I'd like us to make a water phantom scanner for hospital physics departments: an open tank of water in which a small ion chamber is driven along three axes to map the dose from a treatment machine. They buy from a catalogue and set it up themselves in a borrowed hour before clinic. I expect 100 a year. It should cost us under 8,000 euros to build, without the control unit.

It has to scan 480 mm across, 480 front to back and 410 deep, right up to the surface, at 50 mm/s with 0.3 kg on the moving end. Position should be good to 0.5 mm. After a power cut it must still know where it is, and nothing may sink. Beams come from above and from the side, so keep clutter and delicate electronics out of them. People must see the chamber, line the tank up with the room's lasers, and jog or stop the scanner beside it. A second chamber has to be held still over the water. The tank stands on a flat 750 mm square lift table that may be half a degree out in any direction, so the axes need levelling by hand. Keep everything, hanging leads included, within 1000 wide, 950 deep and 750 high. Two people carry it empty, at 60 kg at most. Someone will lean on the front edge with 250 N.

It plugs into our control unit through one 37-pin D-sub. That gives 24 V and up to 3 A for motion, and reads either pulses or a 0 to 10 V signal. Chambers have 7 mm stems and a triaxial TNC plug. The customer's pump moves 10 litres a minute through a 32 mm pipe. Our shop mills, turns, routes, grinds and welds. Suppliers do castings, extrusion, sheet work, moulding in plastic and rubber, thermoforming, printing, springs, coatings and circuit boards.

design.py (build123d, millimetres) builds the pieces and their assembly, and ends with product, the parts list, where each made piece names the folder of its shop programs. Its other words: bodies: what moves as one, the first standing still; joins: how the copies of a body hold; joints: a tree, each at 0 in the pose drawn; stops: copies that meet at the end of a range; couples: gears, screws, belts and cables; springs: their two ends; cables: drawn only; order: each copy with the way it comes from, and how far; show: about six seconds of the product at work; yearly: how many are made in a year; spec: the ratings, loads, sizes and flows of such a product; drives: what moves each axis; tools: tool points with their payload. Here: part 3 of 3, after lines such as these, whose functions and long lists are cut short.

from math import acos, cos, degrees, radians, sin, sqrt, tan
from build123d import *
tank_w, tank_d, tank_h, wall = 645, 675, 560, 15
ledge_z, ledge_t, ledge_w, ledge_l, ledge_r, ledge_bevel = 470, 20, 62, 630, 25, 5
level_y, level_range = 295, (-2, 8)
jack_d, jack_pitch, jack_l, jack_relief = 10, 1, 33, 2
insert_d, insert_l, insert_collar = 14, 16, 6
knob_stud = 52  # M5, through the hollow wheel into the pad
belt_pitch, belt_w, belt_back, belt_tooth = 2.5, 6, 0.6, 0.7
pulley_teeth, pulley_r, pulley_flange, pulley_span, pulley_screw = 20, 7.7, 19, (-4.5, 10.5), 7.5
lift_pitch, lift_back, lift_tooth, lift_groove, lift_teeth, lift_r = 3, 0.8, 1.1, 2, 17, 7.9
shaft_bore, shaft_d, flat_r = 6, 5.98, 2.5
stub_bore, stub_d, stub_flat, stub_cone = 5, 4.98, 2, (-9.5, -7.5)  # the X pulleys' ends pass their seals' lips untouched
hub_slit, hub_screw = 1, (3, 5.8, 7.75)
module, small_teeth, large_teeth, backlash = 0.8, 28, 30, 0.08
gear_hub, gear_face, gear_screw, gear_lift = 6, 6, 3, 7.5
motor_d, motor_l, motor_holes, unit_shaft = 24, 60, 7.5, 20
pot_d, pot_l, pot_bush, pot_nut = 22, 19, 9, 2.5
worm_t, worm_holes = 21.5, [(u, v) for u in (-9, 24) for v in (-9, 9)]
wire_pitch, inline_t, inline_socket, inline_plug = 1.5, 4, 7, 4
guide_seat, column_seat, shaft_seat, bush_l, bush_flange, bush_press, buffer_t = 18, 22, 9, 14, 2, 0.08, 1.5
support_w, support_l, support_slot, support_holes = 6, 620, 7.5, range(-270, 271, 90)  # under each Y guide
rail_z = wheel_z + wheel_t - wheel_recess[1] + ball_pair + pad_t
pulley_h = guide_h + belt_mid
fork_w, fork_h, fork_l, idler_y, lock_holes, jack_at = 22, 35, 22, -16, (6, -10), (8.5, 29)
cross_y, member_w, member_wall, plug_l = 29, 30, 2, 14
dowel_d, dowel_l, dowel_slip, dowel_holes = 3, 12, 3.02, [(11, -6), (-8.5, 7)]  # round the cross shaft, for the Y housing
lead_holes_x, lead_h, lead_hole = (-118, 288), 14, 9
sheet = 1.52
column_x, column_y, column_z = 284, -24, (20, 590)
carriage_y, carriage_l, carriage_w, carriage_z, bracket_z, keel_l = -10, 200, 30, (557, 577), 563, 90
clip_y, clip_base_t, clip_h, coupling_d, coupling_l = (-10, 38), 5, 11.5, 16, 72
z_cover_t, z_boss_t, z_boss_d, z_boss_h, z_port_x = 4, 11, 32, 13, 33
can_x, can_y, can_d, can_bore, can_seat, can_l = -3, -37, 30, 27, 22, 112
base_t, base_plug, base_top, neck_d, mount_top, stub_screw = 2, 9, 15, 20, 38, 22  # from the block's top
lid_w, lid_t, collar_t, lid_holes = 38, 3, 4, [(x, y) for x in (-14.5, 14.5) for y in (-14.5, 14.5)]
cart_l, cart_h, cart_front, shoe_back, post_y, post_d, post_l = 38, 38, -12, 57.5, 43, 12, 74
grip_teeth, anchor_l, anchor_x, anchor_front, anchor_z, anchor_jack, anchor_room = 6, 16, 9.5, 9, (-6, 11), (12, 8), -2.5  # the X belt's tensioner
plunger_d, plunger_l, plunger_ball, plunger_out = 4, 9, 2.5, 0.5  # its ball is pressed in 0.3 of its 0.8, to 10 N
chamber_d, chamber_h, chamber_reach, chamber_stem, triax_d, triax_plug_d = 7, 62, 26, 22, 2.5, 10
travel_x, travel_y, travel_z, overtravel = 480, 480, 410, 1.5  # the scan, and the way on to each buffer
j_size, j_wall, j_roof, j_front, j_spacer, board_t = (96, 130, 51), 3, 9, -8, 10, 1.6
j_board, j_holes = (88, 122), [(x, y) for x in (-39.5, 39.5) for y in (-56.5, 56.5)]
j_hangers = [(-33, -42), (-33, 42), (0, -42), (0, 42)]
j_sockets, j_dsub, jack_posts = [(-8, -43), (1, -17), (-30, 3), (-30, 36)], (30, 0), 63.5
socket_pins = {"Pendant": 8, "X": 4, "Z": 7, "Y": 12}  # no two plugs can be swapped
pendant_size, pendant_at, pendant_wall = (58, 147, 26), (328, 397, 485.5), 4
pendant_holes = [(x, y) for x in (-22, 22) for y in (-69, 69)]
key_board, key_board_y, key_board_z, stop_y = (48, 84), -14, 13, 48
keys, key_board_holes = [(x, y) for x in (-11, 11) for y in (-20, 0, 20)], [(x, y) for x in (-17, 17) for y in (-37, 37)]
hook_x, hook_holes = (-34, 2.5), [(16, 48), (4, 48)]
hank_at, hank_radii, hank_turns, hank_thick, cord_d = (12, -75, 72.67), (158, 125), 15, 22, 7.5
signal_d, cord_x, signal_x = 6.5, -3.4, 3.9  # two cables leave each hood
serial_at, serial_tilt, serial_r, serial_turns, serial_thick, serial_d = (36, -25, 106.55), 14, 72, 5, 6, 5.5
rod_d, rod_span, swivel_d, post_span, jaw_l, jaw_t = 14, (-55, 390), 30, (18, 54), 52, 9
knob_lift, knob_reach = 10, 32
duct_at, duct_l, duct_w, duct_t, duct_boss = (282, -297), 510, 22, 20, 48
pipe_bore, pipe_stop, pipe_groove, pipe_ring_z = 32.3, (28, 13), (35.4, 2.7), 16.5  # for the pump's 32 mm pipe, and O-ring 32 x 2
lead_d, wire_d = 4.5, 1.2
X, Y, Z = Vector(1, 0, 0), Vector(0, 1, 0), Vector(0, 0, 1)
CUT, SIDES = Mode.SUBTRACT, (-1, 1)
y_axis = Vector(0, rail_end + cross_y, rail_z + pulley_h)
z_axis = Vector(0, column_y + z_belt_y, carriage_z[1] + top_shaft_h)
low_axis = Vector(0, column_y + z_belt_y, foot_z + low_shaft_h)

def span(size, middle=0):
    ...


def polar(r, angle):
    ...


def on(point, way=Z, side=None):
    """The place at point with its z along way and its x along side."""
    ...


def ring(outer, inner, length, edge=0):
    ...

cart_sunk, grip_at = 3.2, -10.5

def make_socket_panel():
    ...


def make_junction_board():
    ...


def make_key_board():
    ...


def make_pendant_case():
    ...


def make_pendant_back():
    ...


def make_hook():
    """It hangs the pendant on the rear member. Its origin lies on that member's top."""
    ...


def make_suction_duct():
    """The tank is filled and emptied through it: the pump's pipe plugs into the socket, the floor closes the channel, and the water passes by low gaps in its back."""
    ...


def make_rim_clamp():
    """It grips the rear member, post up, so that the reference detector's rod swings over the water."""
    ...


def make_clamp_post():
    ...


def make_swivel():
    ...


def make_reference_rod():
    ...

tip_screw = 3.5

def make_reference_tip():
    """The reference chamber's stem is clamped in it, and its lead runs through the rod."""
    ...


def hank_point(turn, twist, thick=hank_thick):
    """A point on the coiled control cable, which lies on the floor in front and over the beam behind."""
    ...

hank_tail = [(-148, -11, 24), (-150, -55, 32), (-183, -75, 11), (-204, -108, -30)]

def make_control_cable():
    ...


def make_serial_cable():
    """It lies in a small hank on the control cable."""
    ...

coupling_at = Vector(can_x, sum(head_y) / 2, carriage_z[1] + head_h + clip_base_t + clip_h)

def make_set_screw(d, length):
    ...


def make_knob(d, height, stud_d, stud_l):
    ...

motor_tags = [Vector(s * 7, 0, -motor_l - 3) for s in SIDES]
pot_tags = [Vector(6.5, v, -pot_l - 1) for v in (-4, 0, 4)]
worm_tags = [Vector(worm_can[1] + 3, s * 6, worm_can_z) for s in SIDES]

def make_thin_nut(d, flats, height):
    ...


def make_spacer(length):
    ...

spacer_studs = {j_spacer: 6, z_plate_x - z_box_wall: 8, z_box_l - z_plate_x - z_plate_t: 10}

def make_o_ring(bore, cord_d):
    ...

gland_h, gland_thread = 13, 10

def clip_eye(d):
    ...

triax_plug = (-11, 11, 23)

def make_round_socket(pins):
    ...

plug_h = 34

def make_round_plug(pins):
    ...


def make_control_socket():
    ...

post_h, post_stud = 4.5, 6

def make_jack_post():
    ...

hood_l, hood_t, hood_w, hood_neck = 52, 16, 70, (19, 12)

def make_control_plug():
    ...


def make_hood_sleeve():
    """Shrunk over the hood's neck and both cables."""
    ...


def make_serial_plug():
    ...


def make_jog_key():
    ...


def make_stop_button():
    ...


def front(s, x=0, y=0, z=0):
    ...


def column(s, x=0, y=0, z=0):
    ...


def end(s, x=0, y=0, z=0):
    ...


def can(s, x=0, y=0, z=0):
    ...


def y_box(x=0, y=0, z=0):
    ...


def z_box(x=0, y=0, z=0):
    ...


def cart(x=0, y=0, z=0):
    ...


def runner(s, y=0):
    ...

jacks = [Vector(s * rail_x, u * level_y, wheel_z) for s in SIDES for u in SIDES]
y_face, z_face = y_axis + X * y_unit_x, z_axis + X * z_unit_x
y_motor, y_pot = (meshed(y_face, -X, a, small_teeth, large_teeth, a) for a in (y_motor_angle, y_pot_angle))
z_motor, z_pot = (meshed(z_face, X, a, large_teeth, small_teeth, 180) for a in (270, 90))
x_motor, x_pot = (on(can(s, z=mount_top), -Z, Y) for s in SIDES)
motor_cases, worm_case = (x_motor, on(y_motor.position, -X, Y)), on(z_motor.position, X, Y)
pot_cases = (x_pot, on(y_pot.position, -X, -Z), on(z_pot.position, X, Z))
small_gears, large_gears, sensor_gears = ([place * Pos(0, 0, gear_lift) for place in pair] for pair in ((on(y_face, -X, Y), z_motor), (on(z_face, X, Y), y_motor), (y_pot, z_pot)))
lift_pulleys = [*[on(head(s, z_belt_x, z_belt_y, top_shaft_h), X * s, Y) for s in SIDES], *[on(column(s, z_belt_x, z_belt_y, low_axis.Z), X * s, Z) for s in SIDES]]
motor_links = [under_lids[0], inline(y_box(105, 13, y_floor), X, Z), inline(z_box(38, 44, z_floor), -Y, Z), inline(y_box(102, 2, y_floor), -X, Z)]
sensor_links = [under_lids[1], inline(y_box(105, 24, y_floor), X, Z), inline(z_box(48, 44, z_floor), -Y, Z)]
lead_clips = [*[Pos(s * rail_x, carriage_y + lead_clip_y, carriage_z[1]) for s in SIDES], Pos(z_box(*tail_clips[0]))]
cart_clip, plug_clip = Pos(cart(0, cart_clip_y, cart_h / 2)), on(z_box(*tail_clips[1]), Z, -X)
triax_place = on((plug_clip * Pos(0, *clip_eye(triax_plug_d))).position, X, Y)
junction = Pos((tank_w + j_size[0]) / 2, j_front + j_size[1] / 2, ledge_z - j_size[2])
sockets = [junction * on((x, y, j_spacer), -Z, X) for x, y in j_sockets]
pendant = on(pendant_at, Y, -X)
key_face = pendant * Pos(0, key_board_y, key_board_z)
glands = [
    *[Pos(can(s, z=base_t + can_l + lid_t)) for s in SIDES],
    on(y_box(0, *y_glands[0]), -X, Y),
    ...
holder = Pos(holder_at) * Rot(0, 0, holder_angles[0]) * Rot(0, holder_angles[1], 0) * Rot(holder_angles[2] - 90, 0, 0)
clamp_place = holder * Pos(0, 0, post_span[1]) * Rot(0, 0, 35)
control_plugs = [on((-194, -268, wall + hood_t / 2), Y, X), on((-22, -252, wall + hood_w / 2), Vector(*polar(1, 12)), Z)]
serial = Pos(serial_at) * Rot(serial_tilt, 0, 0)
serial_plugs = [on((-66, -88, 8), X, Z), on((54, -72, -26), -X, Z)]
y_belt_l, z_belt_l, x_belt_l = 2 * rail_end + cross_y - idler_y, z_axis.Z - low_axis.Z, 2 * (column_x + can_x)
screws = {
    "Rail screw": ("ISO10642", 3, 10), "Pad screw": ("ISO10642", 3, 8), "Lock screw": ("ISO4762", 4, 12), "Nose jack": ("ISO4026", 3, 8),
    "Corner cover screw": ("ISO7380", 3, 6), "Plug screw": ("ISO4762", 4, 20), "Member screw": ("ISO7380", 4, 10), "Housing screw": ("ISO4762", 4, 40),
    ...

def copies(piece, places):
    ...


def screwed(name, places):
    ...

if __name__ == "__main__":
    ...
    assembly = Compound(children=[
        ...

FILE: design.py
        *copies(ring(9, 4.3, 0.8), [junction * Pos(x, y, j_size[2] + ledge_t) for x, y in j_hangers]),  # Hanger washer
        *screwed("Hanger screw", [junction * Pos(x, y, j_size[2] + ledge_t + 0.8) for x, y in j_hangers]),  # Hanger screw
        junction * on((0, 0, j_spacer + board_t), -Z, X) * make_junction_board(),  # Junction board-1
        *copies(make_spacer(j_spacer), [junction * on((x, y, j_spacer), -Z) for x, y in j_holes]),  # Board spacer
        junction * Pos(0, 0, -sheet) * make_socket_panel(),  # Socket panel-1
        *screwed("Panel screw", [junction * on((x, y, -sheet), -Z) for x, y in j_holes]),  # Panel screw
        sockets[0] * make_round_socket(socket_pins["Pendant"]),  # Pendant socket-1
        sockets[0] * Pos(0, 0, j_spacer + 8) * make_round_plug(socket_pins["Pendant"]),  # Pendant plug-1
        sockets[1] * make_round_socket(socket_pins["X"]),  # X socket-1
        sockets[1] * Pos(0, 0, j_spacer + 8) * make_round_plug(socket_pins["X"]),  # X plug-1
        sockets[2] * make_round_socket(socket_pins["Z"]),  # Z socket-1
        sockets[2] * Pos(0, 0, j_spacer + 8) * make_round_plug(socket_pins["Z"]),  # Z plug-1
        sockets[3] * make_round_socket(socket_pins["Y"]),  # Y socket-1
        sockets[3] * Pos(0, 0, j_spacer + 8) * make_round_plug(socket_pins["Y"]),  # Y plug-1
        *copies(make_thin_nut(16, 19, 3), [place * Pos(0, 0, j_spacer + sheet) for place in sockets]),  # Socket nut
        junction * on((*j_dsub, j_spacer), -Z, Y) * make_control_socket(),  # Control socket-1
        *copies(make_jack_post(), [junction * on((j_dsub[0], y, -sheet), -Z) for y in span(jack_posts, j_dsub[1])]),  # Jack post

        pendant * make_pendant_case(),  # Pendant case-1
        pendant * Pos(0, 0, -sheet) * make_pendant_back(),  # Pendant back-1
        *screwed("Back screw", [pendant * on((x, y, -sheet), -Z) for x, y in pendant_holes]),  # Back screw
        Location((pendant_at[0], y_axis.Y, rail_z + member_w)) * make_hook(),  # Pendant hook-1
        *screwed("Hook screw", [pendant * Pos(x, y) for x, y in hook_holes]),  # Hook screw
        key_face * make_key_board(),  # Key board-1
        *screwed("Board screw", [key_face * on((x, y, 0), -Z) for x, y in key_board_holes]),  # Board screw
        *copies(make_jog_key(), [key_face * Pos(x, y, board_t) for x, y in keys]),  # Jog key
        pendant * Pos(0, stop_y, pendant_size[2]) * make_stop_button(),  # Stop button-1
        pendant * on((0, stop_y, pendant_size[2] - pendant_wall), -Z, X) * make_thin_nut(16, 19, 3),  # Button nut-1

        Location(hank_at) * make_control_cable(),  # Control cable-1
        *copies(make_control_plug(), control_plugs),  # Control plug
        *copies(make_hood_sleeve(), control_plugs),  # Hood sleeve
        serial * make_serial_cable(),  # Serial cable-1
        *copies(make_serial_plug(), [serial * place for place in serial_plugs]),  # Serial plug
        Location((*duct_at, wall)) * make_suction_duct(),  # Suction duct-1
        Location((*duct_at, wall + pipe_ring_z)) * make_o_ring(32, 2),  # Duct ring-1
        holder * make_swivel(),  # Swivel-1
        holder * on(X * rod_span[0], X) * make_reference_rod(),  # Reference rod-1

        holder * on(X * rod_span[1], X, Z) * make_reference_tip(),  # Reference tip-1
        holder * Pos(rod_span[1] + tip_screw, 0, chamber_d / 2 + 8) * make_set_screw(4, 8),  # Tip screw-1
        holder * Pos(0, 0, post_span[0]) * make_clamp_post(),  # Clamp post-1
        *screwed("Post stud", [clamp_place * Pos(0, 0, jaw_t - 1)]),  # Post stud
        clamp_place * make_rim_clamp(),  # Rim clamp-1
        clamp_place * Pos(0, 0, jaw_l + knob_lift) * make_knob(26, 17, 6, knob_reach),  # Clamp knob-1
    ])


# ---------------------------------------------------------------- product

ALLOY, PROFILE, SHEET, STEEL, ACETAL = "aluminium 6061-T6", "aluminium 6063-T6", "aluminium 5052-H32", "stainless steel 316", "acetal (POM)"
BLUE, GREY = "#0b63a8 anodised aluminium", "#8c8f92 paint"
made = {
    ("acrylic", "clear"): ["Floor", "Wall", "Left ledge", "Right ledge", "Detector post", "Suction duct", "Swivel", "Reference rod", "Reference tip"],
    (PROFILE, BLUE): ["Side rail", "Front tube", "Rear member"],
    (ALLOY, BLUE): ["Left front corner", "Right front corner", "Left rear corner", "Right rear corner", "Nose", "Y housing", "Runner", "Left carriage", "Right carriage", "Left head", "Right head",
                    "Arm flange", "Arm", "Z housing", "Z cover", "Junction box", "Rim clamp"],
    (SHEET, BLUE): ["Corner cover", "Y cover", "Head cover", "Socket panel"],
    (ALLOY, "aluminium"): ["Member plug", "Y plate", "Z plate", "Belt plate"],
    (ALLOY, "#1b1b1d anodised aluminium"): ["Pad"],
    (ALLOY, GREY): ["Pendant case"],
    (SHEET, GREY): ["Pendant back"],
    (STEEL, "stainless steel"): ["Levelling wheel", "Y guide", "Cross shaft", "Low shaft", "Top shaft", "Idle shaft", "Column", "Column plug", "Left foot", "Right foot", "Tie rod",
                                 "Left end block", "Right end block", "Left end cap", "Right end cap", "X guide", "X bar", "Slider", "Belt clamp", "Can base", "Stub shaft",
                                 "Mount", "Can", "Collar", "Stay", "Lid", "Large gear", "Guide support", "Belt anchor"],
    ("stainless steel 304", "stainless steel"): ["Column spring"],
    ("brass C360", "brass"): ["Insert", "Small gear", "Distance ring"],
    (ACETAL, "white plastic"): ["Guide bush", "Column bush", "Shaft bush"],
    (ACETAL, "black plastic"): ["Clip base", "X carriage", "Shoe", "Pendant hook", "Clamp post"],
    ("FR4", "green plastic"): ["Junction board", "Key board"],
}


def thread(male, d, pitch, start, stop):
    return {"male": male, "d": d, "pitch": pitch, "from": list(start), "to": list(stop)}


def stud(d, pitch, start, stop):
    return [thread(True, d, pitch, (0, 0, start), (0, 0, stop))]


def bought(name, material, finish, grams, threads=(), **more):
    return {"bought": name, "material": material, "finish": finish, "grams": grams, **({"threads": threads} if threads else {}), **more}


def belt(profile, pitch, teeth, centres, gap=0):
    return bought(f"timing belt {profile} x {belt_w}, polyurethane with aramid cord, cut to {int((2 * centres - gap) / pitch) + teeth} teeth", "TPU", "black rubber", 12)


GEARMOTOR = "DC gear motor 24 V 5 W, 24 mm, 80:1, 60 rpm, 0.45 Nm"
# The worm locks itself at 35 %: 10 W from the motor, which takes 15.6, give 3.4 W, or 62 N at the belts
WORM_MOTOR = "DC worm gear motor 24 V 0.65 A, 28 mm motor of 10 W, self-locking, 90:1, 65 rpm, 0.5 Nm"
BEARING = "ball bearing 686-2RS, 6 x 13 x 5, stainless 440C, sealed"
FLANGED = "flanged ball bearing F686-2RS, 6 x 13 x 5, stainless 440C, sealed"
POT = "ten-turn wirewound potentiometer 10 k, 0.1 %, 22 mm"
IDLER = "idler pulley T2.5, 20 teeth, on ball bearings, bore 5"
CONTROL = "control cable 13 m: a screened motor cable beside a signal cable with screened pairs, with two 37-pin D-sub plugs"
SERIAL = "RS-232 cable 2.5 m, with two 9-pin D-sub plugs"
pieces = {
    **{name: {"folder": name.lower().replace(" ", "_"), "material": material, "finish": finish} for (material, finish), names in made.items() for name in names},
    **{name: {"bought": f"{standard} M{d}x{length}", "material": STEEL, "finish": "stainless steel"} for name, (standard, d, length) in screws.items()},
    "X belt": belt("T2.5", belt_pitch, pulley_teeth, x_belt_l, anchor_x - grip_at - grip_teeth * belt_pitch),
    "Y belt": belt("T2.5", belt_pitch, pulley_teeth, y_belt_l),
    "Z belt": belt("AT3", lift_pitch, lift_teeth, z_belt_l),
    **{f"{use} spacer": bought(f"hexagon spacer M3 x {length}, male and female", "brass C360", "nickel", round(length / 6), stud(3, 0.5, 0, -spacer_studs[length]) + [thread(False, 3, 0.5, Z * length, Z * (length - 7))])
       for use, length in zip(("Board", "Plate", "Cover"), spacer_studs)},
    "Gearmotor": bought(GEARMOTOR, "steel", "zinc steel", 115, [thread(False, 2.5, 0.45, (s * motor_holes, 0, 0), (s * motor_holes, 0, -5)) for s in SIDES]),
    "Gearmotor shaft": bought(GEARMOTOR, "steel", "steel", 6),
    "Worm gearmotor": bought(WORM_MOTOR, "steel", "zinc steel", 200, [thread(False, 3, 0.5, (x, y, 0), (x, y, -6.5)) for x, y in worm_holes]),
    "Worm gearmotor shaft": bought(WORM_MOTOR, "steel", "steel", 6),
    "Potentiometer": bought(POT, "brass C360", "#1f4f9e plastic", 17, stud(pot_bush, 0.75, 0, 7)),
    "Potentiometer shaft": bought(POT, STEEL, "stainless steel", 6),
    "Bush nut": bought("potentiometer nut M9 x 0.75", "brass C360", "nickel", 1, [thread(False, pot_bush, 0.75, (0, 0, 0), Z * pot_nut)]),
    **{name: bought(f"timing pulley {profile}, {teeth} teeth, bore {bore} H7", STEEL, "stainless steel", 17, [thread(False, 3, 0.5, (7, 0, pulley_screw), (bore / 2, 0, pulley_screw))])
       for name, profile, teeth, bore in (("Pulley", "T2.5", pulley_teeth, shaft_bore), ("X pulley", "T2.5", pulley_teeth, stub_bore), ("Lift pulley", "AT3", lift_teeth, shaft_bore))},
    "Clamp pulley": bought(f"timing pulley T2.5, {pulley_teeth} teeth, with slit clamp hub, bore 6 H7", STEEL, "stainless steel", 20, [thread(False, 2.5, 0.45, (-hub_slit / 2, *hub_screw[1:]), (-7, *hub_screw[1:]))]),
    **{f"{axis} sensor gear": bought(f"anti-backlash spur gear, module {module}, {teeth} teeth, two sprung halves, bore 6 H7", material, finish, 26, [thread(False, 3, 0.5, (8, 0, gear_screw), (3, 0, gear_screw))])
       for axis, teeth, material, finish in (("Y", large_teeth, STEEL, "stainless steel"), ("Z", small_teeth, "brass C360", "brass"))},
    "Idler": bought(IDLER, ALLOY, "aluminium", 4),
    "Idler race": bought(IDLER, STEEL, "stainless steel", 3),
    "Hanger washer": {"bought": "ISO7089 M4", "material": STEEL, "finish": "stainless steel"},
    "Idler pin": {"bought": "ISO2338 5x20"},
    "Housing dowel": {"bought": f"ISO2338 {dowel_d}x{dowel_l}", "material": STEEL, "finish": "stainless steel"},
    **{f"{name} {which} ring": bought(kind, "stainless steel 420", "stainless steel", grams) for name, kind in (("Bearing", BEARING), ("Flanged", FLANGED)) for which, grams in (("outer", 2), ("inner", 1))},
    "Ball washer": bought("spherical washer DIN 6319 C for M5", STEEL, "stainless steel", 0.6),
    "Cone seat": bought("conical seat DIN 6319 D for M5", STEEL, "stainless steel", 1),
    "Spring plunger": bought(f"spring plunger M{plunger_d} x {plunger_l} with acetal ball, stroke 0.8, 8.5 to 14 N", STEEL, "stainless steel", 1, stud(plunger_d, 0.7, plunger_out, plunger_out + plunger_l)),
    "Lock knob": bought(f"knob 26 with brass stud M5 x {knob_stud}", "brass C360", "black plastic", 18, stud(5, 0.8, 0, -knob_stud)),
    "Clamp knob": bought(f"knob 26 with stud M6 x {knob_reach} and plastic tip", STEEL, "black plastic", 17, stud(6, 1, 0, -knob_reach)),
    "Thumb screw": bought("thumb screw M4 x 12, polyamide", "PA6", "white plastic", 1, stud(4, 0.7, 0, -12)),
    "Tip screw": bought("set screw M4 x 8, polyamide", "PA6", "white plastic", 0.1, stud(4, 0.7, 0, -8)),
    "Guide buffer": bought(f"rubber washer 14.5 x 21 x {buffer_t}", "rubber EPDM", "grey rubber", 1),
    "Column buffer": bought(f"rubber washer 17.5 x 24 x {buffer_t}", "rubber EPDM", "grey rubber", 1),
    "O-ring": {"bought": "ORING 24x1.5", "material": "rubber EPDM"},
    "Duct ring": {"bought": "ORING 32x2", "material": "rubber EPDM"},
    "Lip seal": bought("radial shaft seal 6 x 16 x 5, double lip, greased, with stainless spring", "rubber EPDM", "black rubber", 2),
    "Gland": bought("cable gland M8, long thread, IP68, for 3 to 5 mm", STEEL, "stainless steel", 8, stud(8, 1.25, 0, -gland_thread)),
    "Grommet": bought("grommet 6 x 9 x 2", "rubber EPDM", "black rubber", 1),
    **{name: bought(f"P-clip for cable {d}, screw M3", "PA6", "black plastic", 1) for name, d in (("Lead clip", lead_d), ("Triax clip", triax_d), ("Plug clip", triax_plug_d))},
    "Cable sleeve": bought("cable sleeve 5 x 7 x 8", "rubber EPDM", "black rubber", 1),
    "Spring clip": bought("spring clip 16", "stainless spring steel 301", "blackened steel", 3, flexible=True),
    "Cable coupling": bought("round cable connector 16 mm, 4 pins, keyed plug and socket, 3 A", "PA6", "#b9b4a8 plastic", 24),
    "Coiled cable": bought("coiled cable 3 x 0.25 mm2, screened", "TPU", "#cfc4ac plastic", 25),
    "Ion chamber": bought("watertight thimble ion chamber 0.125 cm3, with its triaxial lead of 1.4 m", "acrylic", "black plastic", 3),
    "Triax plug": bought("TNC triaxial plug, 500 V", "brass C360", "nickel", 15),
    **{f"{use} {half}": bought(f"in-line {half}, {pins} pins at {wire_pitch}, keyed, latching, 2 A{more}", "PA6", "white plastic", 1)
       for use, pins in (("Motor", 2), ("Sensor", 3)) for half, more in (("socket", ", on an adhesive pad"), ("plug", ""))},
    **{f"{use} socket": bought(f"round socket M16, {pins} pins, keyed, 3 A, for boards", "zinc", "nickel", 10, stud(16, 0.75, j_spacer, j_spacer + 8)) for use, pins in socket_pins.items()},
    **{f"{use} plug": bought(f"round plug M16, {pins} pins, keyed, 3 A", "zinc", "nickel", 22) for use, pins in socket_pins.items()},
    "Socket nut": bought("round socket's panel nut M16 x 0.75", "brass C360", "nickel", 2, [thread(False, 16, 0.75, (0, 0, 0), Z * 3)]),
    "Control socket": bought(f"D-sub socket, 37 pins, 5 A, for boards, high profile: its flange stands {j_spacer} over the board", "steel", "nickel", 22,
                             [thread(False, 3, 0.5, (x, 0, j_spacer), (x, 0, j_spacer - 7)) for x in span(jack_posts)]),
    "Jack post": bought("D-sub jack post M3", "brass C360", "nickel", 1, stud(3, 0.5, 0, -post_stud)),
    "Jog key": bought("key switch 12 x 12 with round cap, 24 V 50 mA", "PA6", "dark grey plastic", 2),
    "Stop button": bought("mushroom stop button 16 mm, latching, normally closed, 24 V 1 A", "PA6", "red plastic", 14, stud(16, 1, 0, -8)),
    "Button nut": bought("push button's panel nut M16 x 1", "PA6", "black plastic", 1, [thread(False, 16, 1, (0, 0, 0), Z * 3)]),
    "Control cable": bought(CONTROL, "PVC", "#b5afa2 plastic", 950),
    "Control plug": bought(CONTROL, "zinc", "nickel", 110),
    "Hood sleeve": bought(CONTROL, "PVC", "black rubber", 1),
    "Serial cable": bought(SERIAL, "PVC", "#b5afa2 plastic", 95),
    "Serial plug": bought(SERIAL, "zinc", "nickel", 30),
}
pieces["Insert"]["threads"] = [thread(False, jack_d, jack_pitch, Z * insert_collar, Z * -insert_l)]
pieces["Levelling wheel"]["threads"] = stud(jack_d, jack_pitch, -jack_relief, -jack_l)


def n(name, *numbers):
    """Copies of a piece by their numbers."""
    return [f"{name}-{k}" for k in numbers]


def every(name, count):
    return n(name, *range(1, count + 1))


def share(name, k, count):
    """The copies of a piece on side k, 1 left and 2 right."""
    return n(name, *range((k - 1) * count + 1, k * count + 1))


def handed(name, k):
    return f"{('Left', 'Right')[k - 1]} {name}-1"


def counted(counts):
    return [copy for name, count in counts.items() for copy in every(name, count)]


def x_pulley(k):
    return [f"X pulley-{k}", f"Pulley screw-{k + len(lift_pulleys) + 1}"]


def lift_pulley(*numbers):
    return n("Lift pulley", *numbers) + n("Pulley screw", *numbers)


def bearing(k, kind="Bearing"):
    return [f"{kind} outer ring-{k}", f"{kind} inner ring-{k}"]


def link(use, *numbers):
    return n(f"{use} socket", *numbers) + n(f"{use} plug", *numbers)


BOTH = (1, 2)
bodies = {
    "tank": [],
    "frame": counted({
        "Lock knob": 4, "Pad": 4, "Side rail": 2, "Rail screw": 8, "Pad screw": 8, "Left front corner": 1, "Right front corner": 1, "Left rear corner": 1, "Right rear corner": 1,
        "Nose": 2, "Idler race": 2, "Idler pin": 2, "Lock screw": 4, "Nose jack": 2, "Corner cover": 2, "Corner cover screw": 4, "Front tube": 1, "Rear member": 1,
        "Member plug": 2, "Plug screw": 4, "Member screw": 2, "Grommet": 2, "Y guide": 2, "Guide screw": 4, "Y belt": 2, "Y housing": 1, "Housing screw": 2, "Y cover": 1, "Y cover screw": 4,
        "Y plate": 1, "Cable sleeve": 1, "Plate screw": 2, "Guide buffer": 4, "Pendant case": 1, "Pendant back": 1, "Back screw": 4, "Pendant hook": 1, "Hook screw": 2, "Key board": 1,
        "Board screw": 4, "Jog key": 6, "Stop button": 1, "Button nut": 1, "Cone seat": 8, "Ball washer": 8, "Guide support": 2, "Support screw": 2 * len(support_holes), "Housing dowel": 2,
    }) + ["Gearmotor-2", "Potentiometer-2", "Bush nut-2"] + n("Motor screw", 3, 4) + n("Bearing outer ring", 5, 6) + n("Flanged outer ring", 5, 6) + n("Gland", 3, 4, 6) + link("Motor", 2, 4) + link("Sensor", 2),
    "gantry": counted({
        "Runner": 2, "Guide bush": 4, "Bush screw": 4, "Lead clip": 3, "Lead clip screw": 4, "Left carriage": 1, "Right carriage": 1, "Runner screw": 8, "Left head": 1, "Right head": 1, "Head screw": 6, "Head cover": 3, "Head cover screw": 9,
        "Column": 2, "Column plug": 2, "Column jack": 2, "Column screw": 4, "Column buffer": 4, "Left foot": 1, "Right foot": 1, "Tie rod": 1, "Tie screw": 2, "Shaft bush": 4,
        "Z belt": 2, "Clip base": 2, "Spring clip": 4, "Clip screw": 4, "Cable coupling": 2, "Arm flange": 1, "Flange screw": 3, "Arm": 1, "Arm screw": 4,
        "Z housing": 1, "Z housing screw": 2, "Plate spacer": 2, "Z plate": 1, "Cover spacer": 2, "Z cover": 1, "Boss screw": 2, "Tail screw": 1, "Worm gearmotor": 1,
        "Worm motor screw": 4, "Belt plate": 2, "Belt plate screw": 8, "Column spring": 2, "Plug clip": 1, "Triax plug": 1,
    }) + ["Potentiometer-3", "Bush nut-3", "Gland-5"] + n("Flanged outer ring", 1, 2, 3, 4, 7) + link("Motor", 3) + link("Sensor", 3),
    "beam": counted({
        "Left end block": 1, "Right end block": 1, "Left end cap": 1, "Right end cap": 1, "X guide": 1, "X bar": 1, "Bar screw": 4, "End cap screw": 2, "Slider": 2,
        "Slider screw": 8, "Column bush": 4, "Belt clamp": 2, "Clamp screw": 4, "Can base": 2, "Base screw": 2, "Lip seal": 2, "Distance ring": 2, "Mount": 2, "Mount screw": 2, "O-ring": 4,
        "Can": 2, "Collar": 2, "Stay": 2, "Stay screw": 4, "Lid": 2, "Lid screw": 8, "Gland": 2, "Coiled cable": 2, "X belt": 1, "Gearmotor": 1, "Motor screw": 2, "Potentiometer": 1, "Bush nut": 1,
        "X guide screw": 2, "Block screw": 4, "Bearing outer ring": 4,
    }) + n("Guide buffer", 5, 6) + n("Bush screw", 5, 6) + link("Motor", 1) + link("Sensor", 1),
    "carriage": counted({"X carriage": 1, "Shoe": 1, "Shoe screw": 4, "Detector post": 1, "Ion chamber": 1, "Thumb screw": 2, "Belt anchor": 1, "Anchor screw": 1, "Spring plunger": 2, "Triax clip": 1, "Triax clip screw": 1}),
    **{f"wheel {k}": n("Levelling wheel", k) for k in (1, 2, 3, 4)},
    "Y shaft": ["Cross shaft-1", "Small gear-1", "Gear screw-1", "Pulley-1", "Pulley screw-5", "Clamp pulley-1", "Hub screw-1"] + n("Bearing inner ring", 5, 6) + n("Flanged inner ring", 5, 6),
    "Y motor": ["Gearmotor shaft-2", "Large gear-2", "Gear screw-4"],
    "Y sensor": ["Potentiometer shaft-2", "Y sensor gear-1", "Gear screw-5"],
    **{f"Y idler {k}": n("Idler", k) for k in BOTH},
    "Z shaft": ["Top shaft-1", "Large gear-1", "Gear screw-3"] + lift_pulley(2) + n("Flanged inner ring", 3, 4, 7),
    "Z motor": ["Worm gearmotor shaft-1", "Small gear-2", "Gear screw-2"],
    "Z sensor": ["Potentiometer shaft-3", "Z sensor gear-1", "Gear screw-6"],
    "Z low shaft": ["Low shaft-1"] + lift_pulley(3, 4),
    "Z idler": ["Idle shaft-1"] + lift_pulley(1) + n("Flanged inner ring", 1, 2),
    "X motor": ["Gearmotor shaft-1", "Stub shaft-1", "Stub screw-1"] + x_pulley(1) + n("Bearing inner ring", 1, 3),
    "X sensor": ["Potentiometer shaft-1", "Stub shaft-2", "Stub screw-2"] + x_pulley(2) + n("Bearing inner ring", 2, 4),
    "reference holder": ["Swivel-1", "Reference rod-1", "Reference tip-1", "Clamp post-1", "Post stud-1", "Rim clamp-1", "Tip screw-1"] + n("Thumb screw", 3, 4),
    "clamp knob": ["Clamp knob-1"],
    "control cable": ["Control cable-1"] + every("Control plug", 2) + every("Hood sleeve", 2),
    "serial cable": ["Serial cable-1"] + every("Serial plug", 2),
    "suction duct": ["Suction duct-1", "Duct ring-1"],
}

stub_homes = [(f"Can base-{k}", f"Stub shaft-{k}") for k in BOTH]
bearing_homes = {
    "Bearing": [*stub_homes, *stub_homes, ("Left rear corner-1", "Cross shaft-1"), ("Y plate-1", "Cross shaft-1")],
    "Flanged": [*[("Left head-1", "Idle shaft-1")] * 2, *[("Right head-1", "Top shaft-1")] * 2, *[("Right rear corner-1", "Cross shaft-1")] * 2, ("Z plate-1", "Top shaft-1")],
}
# The right corner's bearings locate the cross shaft. It slides, greased, in the two left ones, as the rails' gauge is set and as the frame grows
floating_rings = n("Bearing inner ring", 5, 6)
link_homes = {"Motor": ["Lid-1", "Y housing-1", "Z housing-1", "Y housing-1"], "Sensor": ["Lid-2", "Y housing-1", "Z housing-1"]}
round_sockets, round_plugs = ([f"{use} {half}-1" for use in socket_pins] for half in ("socket", "plug"))
joins = [
    *[[f"Wall-{k}", "Floor-1", "glue"] for k in (1, 2, 3, 4)],
    *[[f"Wall-{a}", f"Wall-{b}", "glue"] for a in (1, 4) for b in (2, 3)],
    *[[f"{kind} outer ring-{k}", seat, "press"] for kind, homes in bearing_homes.items() for k, (seat, _) in enumerate(homes, 1)],  # the Y plate's with retaining compound
    *[[f"{kind} inner ring-{k}", journal, "glue"] for kind, homes in bearing_homes.items() for k, (_, journal) in enumerate(homes, 1)
      if f"{kind} inner ring-{k}" not in floating_rings],  # retaining compound
    *[[f"{use} socket-{k}", home, "glue"] for use, homes in link_homes.items() for k, home in enumerate(homes, 1)],
    *[[*link(use, k), "press"] for use, homes in link_homes.items() for k in range(1, len(homes) + 1)],  # pushed in until they latch
    *[[pin, "Left rear corner-1", "press"] for pin in every("Housing dowel", 2)],  # m6 pins at their nominal size
    ["Clamp pulley-1", "Cross shaft-1", "clamp"], ["Triax plug-1", "Plug clip-1", "clamp"],
    *[[key, "Key board-1", "solder"] for key in every("Jog key", 6)],
    *[[socket, "Junction board-1", "solder"] for socket in round_sockets + ["Control socket-1"]],
    *[[plug, socket, "press"] for plug, socket in zip(round_plugs, round_sockets)],  # pushed in, and locked by their screw rings
    *[[plug, f"{use} cable-1", "crimp"] for use in ("Control", "Serial") for plug in every(f"{use} plug", 2)],
    *[[f"Hood sleeve-{k}", f"Control plug-{k}", "glue"] for k in BOTH],  # shrink tube with an adhesive lining
    ["Cable sleeve-1", "Y plate-1", "press"], ["Duct ring-1", "Suction duct-1", "press"],  # rubber that grips by its own squeeze
    ["Pendant hook-1", "Rear member-1", "rests"], ["Reference tip-1", "Reference rod-1", "glue"],
]
for k in BOTH:
    joins += [
        [handed("ledge", k), f"Wall-{k + 1}", "glue"], *[[insert, handed("ledge", k), "glue"] for insert in share("Insert", k, 2)],
        ["Front tube-1", handed("front corner", k), "glue"],
        [f"Idler pin-{k}", f"Nose-{k}", "press"], [f"Idler race-{k}", f"Idler pin-{k}", "press"],  # an m6 pin at its nominal size, shut in by the corner
        *[[liner, f"Runner-{k}", "press"] for liner in share("Guide bush", k, 2)],
        *[[liner, handed("foot", k), "press"] for liner in share("Shaft bush", k, 2)],
        [f"Column bush-{k}", handed("end cap", k), "press"], [f"Column bush-{k + 2}", f"Slider-{k}", "press"],
        *[[buffer, f"Y guide-{k}", "press"] for buffer in share("Guide buffer", k, 2)], [f"Guide buffer-{k + 4}", "X guide-1", "press"],
        *[[buffer, f"Column-{k}", "press"] for buffer in n("Column buffer", k, k + 2)],  # all buffers are stretched on
        [f"Lip seal-{k}", f"Can base-{k}", "press"], [f"Collar-{k}", f"Can-{k}", "weld"], [f"Stay-{k}", f"Collar-{k}", "weld"],  # TIG; bored and tapped afterwards
        *[[f"Cable coupling-{k}", clip, "clamp"] for clip in share("Spring clip", k, 2)],
    ]


def hinge(name, parent, point, axis, **more):
    return {"name": name, "type": "hinge", "on": parent, "moves": name, "at": list(point), "axis": list(axis), **more}


def slide(name, parent, body, point, axis, limits, **more):
    return {"name": name, "type": "slide", "on": parent, "moves": body, "at": list(point), "axis": list(axis), "range": list(limits), **more}


# The controller scans 480 x 480 x 410; the buffers lie beyond
range_x, range_y, range_z = span(travel_x + 2 * overtravel), span(travel_y + 2 * overtravel, -carriage_y), (-overtravel, travel_z + overtravel)
stowed = {"reference holder": 780, "serial cable": 740, "control cable": 680, "suction duct": 640}
joints = [
    *[{"name": body, "type": "turn-slide", "on": "tank", "moves": body, "at": [-420, -100, 0], "axis": list(Z), "range": {"slide": [0, lift], "turn": [0, 180]},
       "loose": True, "after": {f"{other}.slide": height for other, height in stowed.items() if height >= lift}} for body, lift in stowed.items()],
    {"name": "clamp knob", "type": "screw", "on": "reference holder", "moves": "clamp knob", "at": list(clamp_place.position), "axis": list(clamp_place.z_axis.direction),
     "pitch": 1, "range": [-360 * knob_lift, 360 * (knob_reach - knob_lift + 1)], "comes_out": True},
    slide("level", "tank", "frame", Z * rail_z, Z, level_range),
    *[hinge(f"wheel {k}", "frame", point, Z, holds_by=[f"Cone seat-{k}", f"Levelling wheel-{k}"]) for k, point in enumerate(jacks, 1)],
    slide("Y", "frame", "gantry", runner(1, carriage_y), Y, range_y),
    slide("Z", "gantry", "beam", end(1), Z, range_z),
    slide("X", "beam", "carriage", cart(), X, range_x),
    hinge("Y shaft", "frame", y_axis, X), hinge("Y motor", "frame", y_motor.position, X), hinge("Y sensor", "frame", y_pot.position, X),
    *[hinge(f"Y idler {k}", "frame", front(s, 0, idler_y, pulley_h), X) for k, s in zip(BOTH, SIDES)],
    hinge("Z shaft", "gantry", z_face, X), hinge("Z motor", "gantry", z_motor.position, X), hinge("Z sensor", "gantry", z_pot.position, X),
    hinge("Z low shaft", "gantry", low_axis, X), hinge("Z idler", "gantry", z_axis - X * column_x, X),
    hinge("X motor", "beam", x_motor.position, Z), hinge("X sensor", "beam", x_pot.position, Z),
]


def couple(follows, drive, first, second, **how):
    return {"follows": follows, "drive": drive, "between": [first, second], **how}


# Each belt is clamped to its slide, which it moves by the pulley's teeth times their pitch at each turn
per_mm = -360 / (pulley_teeth * belt_pitch)
couples = [
    *[couple(f"wheel {k}", "level", f"Levelling wheel-{k}", f"Insert-{k}", ratio=360 / jack_pitch) for k in (1, 2, 3, 4)],
    couple("Y shaft", "Y", "Pulley-1", "Runner-2", belt="Y belt-2", ratio=per_mm),
    couple("Y motor", "Y shaft", "Large gear-2", "Small gear-1", ratio=-small_teeth / large_teeth),
    couple("Y sensor", "Y shaft", "Y sensor gear-1", "Small gear-1", ratio=-small_teeth / large_teeth),
    *[couple(f"Y idler {k}", "Y shaft", f"Idler-{k}", driver, belt=f"Y belt-{k}") for k, driver in zip(BOTH, ("Clamp pulley-1", "Pulley-1"))],
    couple("Z shaft", "Z", "Lift pulley-2", "Belt clamp-2", belt="Z belt-2", ratio=-360 / (lift_teeth * lift_pitch)),
    couple("Z motor", "Z shaft", "Small gear-2", "Large gear-1", ratio=-large_teeth / small_teeth),
    couple("Z sensor", "Z shaft", "Z sensor gear-1", "Large gear-1", ratio=-large_teeth / small_teeth),
    couple("Z low shaft", "Z shaft", "Lift pulley-4", "Lift pulley-2", belt="Z belt-2"),
    couple("Z idler", "Z low shaft", "Lift pulley-1", "Lift pulley-3", belt="Z belt-1"),
    couple("X motor", "X", "X pulley-1", "Shoe-1", belt="X belt-1", ratio=per_mm),
    couple("X sensor", "X motor", "X pulley-2", "X pulley-1", belt="X belt-1"),
]
stops = [{"joint": joint, "at": at, "between": pair} for joint, limits, pairs in (
    ("level", level_range, (["Levelling wheel-1", "Insert-1"], ["Lock knob-1", "Left ledge-1"])),
    ("Y", range_y, (["Guide bush-3", "Guide buffer-3"], ["Guide bush-4", "Guide buffer-4"])),
    ("Z", range_z, (["Right end cap-1", "Column buffer-2"], ["Column bush-4", "Column buffer-4"])),
    ("X", range_x, (["X carriage-1", "Guide buffer-5"], ["X carriage-1", "Guide buffer-6"])),
) for at, pair in zip(limits, pairs)]


def put(what, way=None, travel=40):
    return {"put": [what] if isinstance(what, str) else what, **({"from": list(way), "travel": travel} if way else {})}


def threaded(what):
    return {"put": [what], "in_place": "threaded"}


def group(name, way, travel, *steps):
    """Built aside, then put in."""
    return {"group": name, "steps": list(steps)}, put("@" + name, way, travel)


def side_steps(k):
    out = X * SIDES[k - 1]
    first, second = share("Guide bush", k, 2)
    corner_steps = [put(bearing(5), X), put(every("Housing dowel", 2), X)] if k == 1 else [put(bearing(5, "Flanged"), -X), put(bearing(6, "Flanged"), X)]
    return [
        put(handed("front corner", k)),
        *group(f"nose {k}", -Y, 40, put(f"Nose-{k}"), put([f"Idler-{k}", f"Idler race-{k}"], Z), put(f"Idler pin-{k}", out)),
        put(share("Lock screw", k, 2), -Z), put(f"Nose jack-{k}", Y), put(f"Y guide-{k}", Y), put(f"Guide buffer-{2 * k - 1}", Y, 700),
        *group(f"runner {k}", Y, 450, put(f"Runner-{k}"), put(first, -Y), put(second, Y), put(share("Bush screw", k, 2), Z)),
        put(f"Guide buffer-{2 * k}", Y), put(handed("rear corner", k), Y), *corner_steps,
        *group(f"rail {k}", -Z, 60, put(f"Side rail-{k}"), put(share("Pad", k, 2), -Z), put(share("Pad screw", k, 4), Z, 50), put(f"Guide support-{k}", Z)),
        put(share("Rail screw", k, 4), -Z), put(share("Support screw", k, len(support_holes)), -Z), put(share("Guide screw", k, 2), Z),
    ]


def unit(name, k):
    return [f"{name}-{k}", f"{name} shaft-{k}"]


def gear_steps(name, screw, place):
    return put(name, place.z_axis.direction), put(f"Gear screw-{screw}", place.x_axis.direction)


def can_steps(k):
    inside = [put(unit("Gearmotor", 1), Z), put(n("Motor screw", 1, 2), -Z)] if k == 1 else [put(unit("Potentiometer", 1), Z), put("Bush nut-1", -Z)]
    return [
        put(f"Can base-{k}"), put(bearing(k + 2), Z), put(f"Distance ring-{k}", Z), put(bearing(k), Z), put(f"O-ring-{k}", Z), put(f"Stub shaft-{k}", Z, 60),
        put(f"Lip seal-{k}", -Z),  # once the retaining compound has cured
        *group(f"mount {k}", Z, 40, put(f"Mount-{k}"), *inside), put([f"Mount screw-{k}", f"Stub screw-{k}"], Y),
    ]


def end_steps(k):
    out = X * SIDES[k - 1]
    return [
        put(handed("end block", k)),
        *group(f"cartridge {k}", Z, 50, *can_steps(k), *map(put, x_pulley(k), (-Z, Y))), put(f"Base screw-{k}", out),
        *group(f"can {k}", Z, 140, put(f"Can-{k}"), put(f"Collar-{k}", Z), put(f"Stay-{k}", out)), put(share("Stay screw", k, 2), out),
    ]


def lid_steps(k):
    """The lid comes with its coiled cable; the pigtail of the motor or the potentiometer reaches over the can's rim, and is plugged in before the lid goes down."""
    socket, plug = link(("Motor", "Sensor")[k - 1], 1)
    return [
        *group(f"lid {k}", Z, 40, put(f"Lid-{k}"), put(f"O-ring-{k + 2}", -Z), put(f"Gland-{k}", Z), threaded(f"Coiled cable-{k}"), put(f"Cable coupling-{k}", Y), put(socket, -Z), put(plug, Y, 10)),
        put(share("Lid screw", k, 4), Z),
    ]


def link_steps(use, k, way):
    socket, plug = link(use, k)
    return group(f"{use.lower()} link {k}", way, 70, put(socket), put(plug, {"Motor": motor_links, "Sensor": sensor_links}[use][k - 1].z_axis.direction))


def cap_steps(k):
    return [
        *group(f"end cap {k}", -Z, 40, put(handed("end cap", k)), put(f"Column bush-{k}", Z)), put([f"End cap screw-{k}", *share("Bar screw", k, 2)], -Z), put(share("Block screw", k, 2), Z),
        *group(f"slider {k}", Z, 130, put(f"Slider-{k}"), put(f"Column bush-{k + 2}", Z), put(f"Bush screw-{k + 4}", X)), put(share("Slider screw", k, 4), -Z, 50),
        put(f"X guide screw-{k}", -Z),
    ]


def foot_steps(k):
    out = X * SIDES[k - 1]
    liners = [{"put": [liner], "path": [[-8 * u, 0, 0], [0, 0, 30]]} for u, liner in zip(SIDES, share("Shaft bush", k, 2))]
    return [*group(f"foot {k}", out, 40, put(handed("foot", k)), *liners), put(f"Tie screw-{k}", out), put(f"Lift pulley-{k + 2}", Z)]


def head_steps(k):
    out = X * SIDES[k - 1]
    shaft_steps = [put("Idle shaft-1", out), put("Head cover-2", out), put(share("Head cover screw", 2, 3), out)] if k == 1 else z_drive_steps
    return [
        put(handed("carriage", k), Z, 60), put(f"Column spring-{k}", Z), put(f"Column plug-{k}", Z),
        # The column lines the head up with the carriage before they are screwed together
        *group(f"head {k}", Z, 60, put(handed("head", k)), put(bearing(2 * k - 1, "Flanged"), -out), put(bearing(2 * k, "Flanged"), out), put(f"Lift pulley-{k}", -Z), *shaft_steps,
               put(f"Pulley screw-{k}", Y), put(f"Head cover-{2 * k - 1}", -out), put(share("Head cover screw", 2 * k - 1, 3), -out)),
        {"put": share("Head screw", k, 3)[:2], "path": [[0, 0, -30], [0, -40, 0]]}, put(f"Head screw-{3 * k}", -Z),
    ]


z_drive_steps = [
    *group("arm", X, 30, put("Arm flange-1"), put("Arm-1", X), put(every("Arm screw", 4), -X)), put(every("Flange screw", 3), X, 110),
    put("Z housing-1", X), put(every("Z housing screw", 2), X, 70), put(every("Plate spacer", 2), X, 70),
    *group("Z drive", X, 70, put("Z plate-1"), put(bearing(7, "Flanged"), X), put(unit("Worm gearmotor", 1), -X), put(every("Worm motor screw", 4), X), put(unit("Potentiometer", 3), -X),
           put("Bush nut-3", X), *gear_steps("Small gear-2", 2, z_motor), *gear_steps("Z sensor gear-1", 6, z_pot)),
    *group("top shaft", X, 200, put("Top shaft-1"), *gear_steps("Large gear-1", 3, large_gears[0])),
    put(every("Cover spacer", 2), X, 50),  # the shaft has centred the plate
    *link_steps("Motor", 3, X), *link_steps("Sensor", 3, X),
    put("Z cover-1", X), put("Gland-5", X), put(every("Boss screw", 2) + ["Tail screw-1"], X),
]
order = [
    put("Floor-1"), *[put(f"Wall-{k}", way) for k, way in ((2, Z), (3, Z), (1, -Y), (4, Y))],
    put("Left ledge-1", -X), put("Right ledge-1", X), put(every("Insert", 4), Z, 100), put(every("Levelling wheel", 4), Z, 110),
    *group("junction box", X, 100, put("Junction box-1"),
           *group("junction board", -Z, 30, put("Junction board-1"), put(round_sockets + ["Control socket-1"], -Z)),
           put(every("Board spacer", 4), -Z), put("Socket panel-1", -Z), put(every("Panel screw", 4), -Z), put(every("Socket nut", 4) + every("Jack post", 2), -Z)),
    put(every("Hanger washer", 4), Z, 100), put(every("Hanger screw", 4), Z, 100), put(every("Cone seat", 4), Z, 70), put(every("Ball washer", 4), Z, 70),
    *group("frame", Z, 160,
           *side_steps(1), put("Y housing-1", X), put("Gland-3", -X, 50), put("Gland-4", X), put(every("Housing screw", 2), -X, 50),
           *group("Y drive", Y, 80, put("Y plate-1"), put("Cable sleeve-1", X), put(bearing(6), X), put(unit("Gearmotor", 2), X), put(n("Motor screw", 3, 4), -X), put(unit("Potentiometer", 2), X),
                  put("Bush nut-2", -X), *gear_steps("Large gear-2", 4, y_motor), *gear_steps("Y sensor gear-1", 5, y_pot)),
           put(every("Plate screw", 2), -Z), *link_steps("Motor", 4, Y), *link_steps("Motor", 2, Y), *link_steps("Sensor", 2, Y), put("Member plug-1", X), put(n("Plug screw", 1, 2), X),
           put("Rear member-1", X), put(every("Grommet", 2), -Y), put("Front tube-1", X),
           *group("right side", X, 40, *side_steps(2), put("Member plug-2", -X), put(n("Plug screw", 3, 4), -X)),
           put(every("Member screw", 2), -Z), put(["Clamp pulley-1", "Pulley-1"], Y), {"put": ["Small gear-1"], "path": [[-14, 0, 0], [0, 60, 0]]}, put("Cross shaft-1", X, 740),
           put(["Pulley screw-5", "Gear screw-1"], Y), threaded("Y belt-1"), threaded("Y belt-2"), put(every("Belt plate", 2), Z), put(every("Belt plate screw", 8), Z),
           put("Y cover-1", Y), put(every("Y cover screw", 4), Y)),
    *[step for k in (1, 2, 3, 4) for step in group(f"knob {k}", -Z, 70, put(f"Lock knob-{k}"), put(f"Ball washer-{k + 4}", Z, 60), put(f"Cone seat-{k + 4}", Z, 60))],
    *group("gantry", Z, 600,
           put("Tie rod-1"), *foot_steps(1), *foot_steps(2), put("Low shaft-1", X, 620), put(n("Pulley screw", 3, 4), Z),
           put(every("Column", 2), Z), put(n("Column screw", 1, 2), -Y), put(n("Column buffer", 1, 2), Z, 600),
           *group("beam", Z, 600,
                  put("X carriage-1"), put("Belt anchor-1", Y), put("Anchor screw-1", -X), put("X guide-1", X, 320), put("Guide buffer-5", -X), put("Guide buffer-6", X),
                  *group("end 1", Z, 40, *end_steps(1)), *group("end 2", Z, 40, *end_steps(2)),
                  # The belt is laid slack into the open grooves and round the open pulleys; once the caps are on, the anchor's screw draws it to 25 N
                  threaded("X belt-1"), *group("shoe", -Z, 60, put("Shoe-1"), put("X bar-1", X, 600)), *cap_steps(1), *cap_steps(2), put(every("Shoe screw", 4), -Y, 50),
                  put("Spring plunger-1", Z), put("Spring plunger-2", -Z)),
           put(n("Column buffer", 3, 4), Z, 60), *head_steps(1), *head_steps(2),
           threaded("Z belt-1"), threaded("Z belt-2"), *[{"put": n("Belt clamp", k), "path": [[0, 3, 0], [40 * s, 0, 0]]} for k, s in zip(BOTH, SIDES)], put(every("Clamp screw", 4), Y),
           put(every("Column jack", 2), Z), put(n("Column screw", 3, 4), -Y),  # the gantry hangs by its carriages, with the beam just off its lower buffers
           put(every("Clip base", 2), Z), put(every("Spring clip", 4), Z), put(every("Clip screw", 4), Z), *lid_steps(1), *lid_steps(2)),
    # The bar is clamped with the beam down. With it up, the runners' screws are tightened at the front and the rear member's screws again at the rear:
    # their holes' play sets the columns parallel, and then the rails. Last the gantry is set square, and the left pulley clamped
    put(every("Runner screw", 8), Z, 70), put("Hub screw-1", Y), put(every("Corner cover", 2), Y), put(every("Corner cover screw", 4), Y),
    put("Triax clip-1", -Y), put("Triax clip screw-1", Z), *group("detector", Z, 600, put("Detector post-1"), put("Ion chamber-1", Y, 60), put("Thumb screw-2", Z)), put("Thumb screw-1", Y),
    put(every("Lead clip", 3), Z), *group("triax plug", Z, 40, put("Plug clip-1"), put("Triax plug-1", X)), put(every("Lead clip screw", 4), Z),
    *group("pendant", Z, 170, put("Pendant case-1"), put("Stop button-1", Y), put("Button nut-1", -Y), put("Gland-6", -Z),
           *group("keys", -Y, 40, put("Key board-1"), put(every("Jog key", 6), Y)), put(every("Board screw", 4), -Y),
           *group("pendant back", -Y, 30, put("Pendant back-1"), put("Pendant hook-1", -Y), put(every("Hook screw", 2), Y)), put(every("Back screw", 4), -Y, 60)),
    put(round_plugs, -Z),
    *group("suction duct", Z, 700, put("Suction duct-1"), put("Duct ring-1", Z)),
    put(bodies["control cable"], Z, 700), put(bodies["serial cable"], Z, 700),
    *group("reference holder", Z, 700, put("Rim clamp-1"), *[put(copy, way, travel) for along, across in [(holder.z_axis.direction, holder.x_axis.direction)] for copy, way, travel in (
        ("Post stud-1", -along, 40), ("Clamp knob-1", along, 40), ("Clamp post-1", -along, 40), ("Swivel-1", -along, 40), ("Thumb screw-4", across, 40), ("Reference rod-1", across, 100),
        ("Thumb screw-3", -along, 40), ("Reference tip-1", across, 40), ("Tip screw-1", along, 40))]),
]

# Supplies, all from the control unit, which stands apart, through the control cable and the junction board's D-sub socket:
#   motor rail 24 V, 3 A, behind the stop relay: three H-bridges, limited to the drives' peaks: X 0.3 A, Y 0.45 A, Z 1.1 A; a fuse for each on the junction board
#     X gearmotor: Y plug, frame lead, in-line plug in the Y housing, left lead, left coupling, coiled cable, in-line plug under the left lid
#     Y gearmotor: Y plug, frame lead, in-line plug;   Z worm gearmotor: Z plug, Z lead, in-line plug (the worm is its brake)
#   reference 10 V, 10 mA: the three potentiometers, whose wipers go to the position converter. They have a screen of their own in each lead, and the signal cable to themselves.
#   An open wiper is pulled to 0 V, which lies outside the travel, and the control unit drops the relay; so it does at a stall
#     X: X plug, right lead, right coupling, coiled cable, in-line plug under the right lid;   Y: frame lead, in-line plug;   Z: Z lead, in-line plug
#   stop loop 24 V, 40 mA: pendant plug, pendant cord, stop button (normally closed), back to the coil of the relay that feeds the motor rail
#   six jog keys: from the stop loop's 24 V through the pendant cord to six inputs;   earth: the outer screens of all leads, from the junction box to the frame
#   chamber bias 300 V, under 1 mA, and the chamber's current: its own triaxial lead, to the plug on the Z housing; the electrometer's extension lead goes on from there


def cable(d, finish, *runs):
    """Runs of (body, points); a point may come with its direction."""
    stations = [(body, *(p if isinstance(p, list) else [p, None])) for body, *points in runs for p in points]
    at = [Vector(p) for _, p, _ in stations]
    chords = [(b - a).normalized() for a, b in zip(at, at[1:])]
    ways = [(a + b).normalized() for a, b in zip(chords[:1] + chords, chords + chords[-1:])]
    return {"d": d, "finish": finish, "through": [[body, list(p), list(Vector(way or along).normalized())] for (body, _, way), p, along in zip(stations, at, ways)]}


def mouth(place, z, way=1, x=0, y=0):
    """A point on a gland's or plug's axis, and the direction out of it (1) or into it (-1)."""
    return [(place * Pos(x, y, z)).position, place.z_axis.direction * way]


def tag(place, point):
    return mouth(place, point.Z, 1, point.X, point.Y)


def cores(body, start, way, stop):
    """A wire from each point of start to its fellow in stop; between them they run side by side."""
    return [cable(wire_d, colour, (body, first, *[Vector(p) + (k * 0.9, 0, k * 0.9) for p in way], last)) for k, (colour, first, last) in enumerate(zip(COLOURS, start, stop))]


def pins(place, count, plug, way):
    """Where the wires leave an in-line plug or socket (way 1), or enter it (-1)."""
    z, out = (inline_plug, 1) if plug else (-inline_socket, -1)
    return [mouth(place, z, out * way, wire_pitch * (k - (count - 1) / 2)) for k in range(count)]


def sheath(place, z, count, way=-1):
    """Where the cores leave a lead's end."""
    return [mouth(place, z, way, *polar(0.8, 360 * k / count)) for k in range(count)]


def coiled(route, turns, r=9):
    """The points of a coiled cord that hangs along a route."""
    line, points = Edge.make_spline([Vector(p) for p in route]), []
    for k in range(4 * turns + 1):
        along = line % (k / (4 * turns))
        u = (X - along * along.dot(X)).normalized()
        v, (c, s) = along.cross(u), polar(1, 90 * k)
        points.append([line @ (k / (4 * turns)) + (u * c + v * s) * r, (v * c - u * s) * r + along * line.length / radians(360 * turns)])
    return points


LEAD, COLOURS = "#b5afa2 plastic", ("red plastic", "black plastic", "yellow plastic")
plug_ends = [mouth(place, j_spacer + 8 + plug_h, -1) for place in sockets]
coupling_ends = [[column(s, *coupling_at) + Y * (coupling_l / 2 - 10), Y] for s in SIDES]
eyes = [(place * Pos(0, *clip_eye(lead_d))).position for place in lead_clips]
triax_eye = (cart_clip * Pos(0, *clip_eye(triax_d))).position
bight, bight_r = cart(-90, -16, -16), 16
grommets = [Vector(x, y_axis.Y - member_w / 2, rail_z + lead_h) for x in lead_holes_x]
left_lead_in, spare_turns = 76, [can(1, *polar(8, 90 + 90 * k), 99 - 4 * k) for k in range(9)]

cables = [
    # Frame lead
    cable(lead_d, LEAD, ("frame", mouth(glands[3], -10), mouth(glands[3], gland_h + 2), [grommets[0] + (-17, -16, 0), X], [grommets[0], Y], [grommets[0] + (18, 18, 0), X],
                         [grommets[1] + (-18, 18, 0), X], [grommets[1], -Y], [grommets[1] + (8, -16, -16), (1, 0, -2)], (312, 345, 488), (331, 340, 464)),
          ("tank", [(329, 300, 462), -Y], (331, 215, 452), (338, 160, 400), (341, 135, 330), (341, 103, 328), plug_ends[3])),
    # Left lead
    cable(lead_d, LEAD, ("gantry", coupling_ends[0], [(-281, 30, coupling_at.Z), Y], (-292, 58, 604), [eyes[0] + X * 12, -X], [eyes[0] - X * 16, -X], (-388, 68, 572), [(-400, 76, 545), -Z], (-400, 78, 420)),
          ("frame", (-400, 190, 310), (-400, 320, 285), (-385, 373, 380), [(-368, 373, 478), Z], mouth(glands[2], gland_h + 2, -1), mouth(glands[2], -left_lead_in, -1))),
    # Z lead
    cable(lead_d, LEAD, ("gantry", mouth(glands[4], -z_boss_t), mouth(glands[4], gland_h), [(488, 6, 582), (0, 0.4, -1)], (490, 14, 520), (488, 2, 435)),
          ("tank", (474, 2, 325), (420, 22, 254), (378, 26, 297), (420, 30, 350), (462, 36, 315), (420, 52, 262), (365, 100, 275), (341, 66, 335), plug_ends[2])),
    # Right lead
    cable(lead_d, LEAD, ("gantry", coupling_ends[1], [(281, 30, coupling_at.Z), Y], (294, 58, 604), [eyes[1] - X * 12, X], [eyes[1] + X * 6, X], [eyes[2] - X * 48, X], [eyes[2] + X * 16, X], (488, 64, 578), [(503, 52, 545), -Z], (498, 48, 435)),
          ("tank", (484, 50, 315), (432, 64, 243), (388, 56, 285), plug_ends[1])),
    # The chamber's lead, 1.4 m: clipped on the shoe, it leaves over the carriage's front, lies before the beam in a bight that the X travel draws out, and slides up through the right coiled cable
    cable(triax_d, "dark grey plastic", ("carriage", [cart(0, post_y - chamber_stem, chamber_h), -Y], cart(-8, 8, 54), cart(-17, 11, 32), [triax_eye - X * 5, X], [triax_eye + X * 5, X], [cart(18, 3, 24), -Y], [cart(0, -15, 21), (-3, 0, -1)]),
          ("beam", [bight + Z * bight_r, -X], [bight - X * bight_r, -Z], [bight - Z * bight_r, X], [(200, bight.Y, bight.Z - bight_r), X], (244, bight.Y, 60), (255, -78, 130), (262, -62, 222), can(1, -6, 0, 174), [can(1, z=190), Z]),
          ("gantry", [can(1, z=448), Z], can(1, -8, 0, 464), (262, -52, 580), [(259, -10, 600), Y], (266, 36, 598), (310, 84, 593), mouth(triax_place, triax_plug[0]))),
    # The control cable's signal cable, which is coiled inside its motor cable
    cable(signal_d, LEAD, ("control cable", *[mouth(control_plugs[1], hood_l + z, 1, signal_x) for z in (-8, 10)],
                           *[hank_point(k / 10, -20 - 36 * k * (1 + 1 / hank_turns), hank_thick - cord_d) + hank_at for k in range(10 * hank_turns - 3)],
                           *[Vector(p) + hank_at + X * (signal_x - cord_x) for p in hank_tail], *[mouth(control_plugs[0], hood_l + z, -1, signal_x) for z in (10, -8)])),
    *[cable(2.5, "black plastic", ("control cable", *[hank_point(turn, 30 * k, hank_thick + cord_d / 2 + 1) + hank_at for k in range(13)])) for turn in (-0.06, 0.34, 0.7)],
    cable(2, "black plastic", ("serial cable", *[(serial * Pos(*polar(serial_r + out, 95), up)).position for k in range(13) for out, up in [polar(serial_thick + serial_d / 2 + 1.2, 30 * k)]])),
    # Pendant cord
    cable(lead_d - 0.5, LEAD, ("tank", [plug_ends[0][0], -Z], *coiled([(355, 24, 352), (358, 62, 267), (372, 110, 134), (374, 190, 24), (356, 340, 30), (334, 398, 160), (328, 404, 345)], 62)),
          ("frame", mouth(glands[5], gland_h + 8, -1), mouth(glands[5], -8, -1), [(key_face * Pos(0, -38, 0)).position, Y])),
    # From the key board to the stop button
    *[cable(wire_d, COLOURS[0], ("frame", [(key_face * Pos(2 * s, 38, 0)).position, -Y], [(pendant * Pos(3 * s, 36, 4)).position, Z], [(pendant * Pos(4 * s, stop_y, pendant_size[2] - 18)).position, Y])) for s in SIDES],
    # Cores, from the end of each sheath to its in-line plugs, and the pigtails from there to the tags of motors and potentiometers
    *[wire for k, place, count in ((0, motor_links[0], 2), (1, sensor_links[0], 3)) for s in [SIDES[k]]
      for wire in cores("beam", sheath(glands[k], 0, count), [can(s, 0, 0, 105), can(s, -2, -5, 102), can(s, -5, -9, 103)], pins(place, count, False, -1))],
    *cores("beam", pins(motor_links[0], 2, True, 1), [can(-1, -3, 10, 104), can(-1, 6, 8, 103), can(-1, 10, 0, 103), can(-1, 5, -2, 104)], [tag(motor_cases[0], point) for point in motor_tags]),
    *cores("beam", pins(sensor_links[0], 3, True, 1), spare_turns, [tag(pot_cases[0], point) for point in pot_tags]),
    *cores("frame", sheath(glands[3], -10, 2), [y_box(130, -14, -20), y_box(122, 8, -42)], pins(motor_links[1], 2, True, -1)),
    *cores("frame", sheath(glands[3], -10, 3), [y_box(133, -10, -16), y_box(126, 19, -42)], pins(sensor_links[1], 3, True, -1)),
    *cores("frame", sheath(glands[3], -10, 2), [y_box(129, -19, -24), y_box(121, -2, -43)], pins(motor_links[3], 2, False, -1)),
    *cores("frame", sheath(glands[2], -left_lead_in, 2), [y_box(87, 1, -45)], pins(motor_links[3], 2, True, -1)),
    *cores("frame", pins(motor_links[1], 2, False, 1), [y_box(90, 12, -40), y_box(98, 8, -30), y_box(116, 2, -24), y_box(121, -9, -20)], [tag(motor_cases[1], point) for point in motor_tags]),
    *cores("frame", pins(sensor_links[1], 3, False, 1), [y_box(88, 22, -42), y_box(80, 16, -28)], [tag(pot_cases[1], point) for point in pot_tags]),
    *cores("gantry", sheath(glands[4], -z_boss_t, 2), [z_box(49, 0, 4), z_box(48, 12, -22), z_box(41, 28, -35)], pins(motor_links[2], 2, True, -1)),
    *cores("gantry", sheath(glands[4], -z_boss_t, 3), [z_box(50, -4, 4), z_box(51, 10, -24), z_box(49, 28, -36)], pins(sensor_links[2], 3, True, -1)),
    *cores("gantry", pins(motor_links[2], 2, False, 1), [z_box(38, 62, -34), z_box(36, 74, -26), z_box(25, 78, -24)], [[(worm_case * Pos(point)).position, -Y] for point in worm_tags]),
    *cores("gantry", pins(sensor_links[2], 3, False, 1), [z_box(48, 59, -30), z_box(48, 48, -18), z_box(48, 20, -12), z_box(48, 5, 4), z_box(49, 7, 19), z_box(43, 14, 23.5), z_box(27, 14, 24), z_box(10, 14, 24), z_box(4, 12.5, 26)],
           [[(pot_cases[2] * Pos(point)).position, -Y] for point in pot_tags]),
]

product = {
    "name": "Three-axis water phantom",
    "yearly": 100,
    "pieces": pieces,
    "bodies": bodies,
    "joins": joins,
    "joints": joints,
    "couples": couples,
    "stops": stops,
    "springs": [{"copy": f"Coiled cable-{k}", "from": ["beam", list(can(s, z=base_t + can_l + lid_t))], "to": ["gantry", list(column(s, *coupling_at) - Y * coupling_l / 2)]}
                for k, s in zip(BOTH, SIDES)],  # limp coiled cords, which draw together and bow forward as the beam rises, and carry nothing
    "drives": [
        {"joint": "X", "by": unit("Gearmotor", 1), "rated": 15, "peak": 50, "speed": 50},
        {"joint": "Y", "by": unit("Gearmotor", 2), "rated": 40, "peak": 80, "speed": 50},
        {"joint": "Z", "by": unit("Worm gearmotor", 1), "rated": 60, "peak": 110, "speed": 50, "brake": True},  # no brake of its own: the worm locks itself
    ],
    "tools": [{"on": "Detector post-1", "at": list(cart(0, post_y + chamber_reach - 3, chamber_h)), "payload_kg": 0.3}],
    "cables": cables,
    "order": order,
    "show": [
        {"move": {f"{body}.slide": lift for body, lift in stowed.items()}, "seconds": 0.5},
        *[{"move": {f"{body}.{how}": to for body in stowed}, "seconds": 0.4} for how, to in (("turn", 180), ("slide", 0))],
        {"move": {"Z": 400}, "seconds": 2}, {"move": {"Z": 300, "X": -230}, "seconds": 1}, {"move": {"X": 230}, "seconds": 1.5},
        {"move": {"X": 0, "Y": -220}, "seconds": 1}, {"move": {"Y": 240}, "seconds": 1.5}, {"move": {"Y": 0, "Z": 0}, "seconds": 1.5},
    ],
    "spec": {
        "grams": 51000,
        "volts": 24,
        "loads": [
            {"on": "Wall-1", "newtons": 785, "way": list(-Y), "at": [0, wall - tank_d / 2, 185]},  # the thrust of 510 mm of water, as one force
            {"on": "Front tube-1", "newtons": 250, "way": list(-Z)},  # a hand that leans on the frame
        ],
    },
}
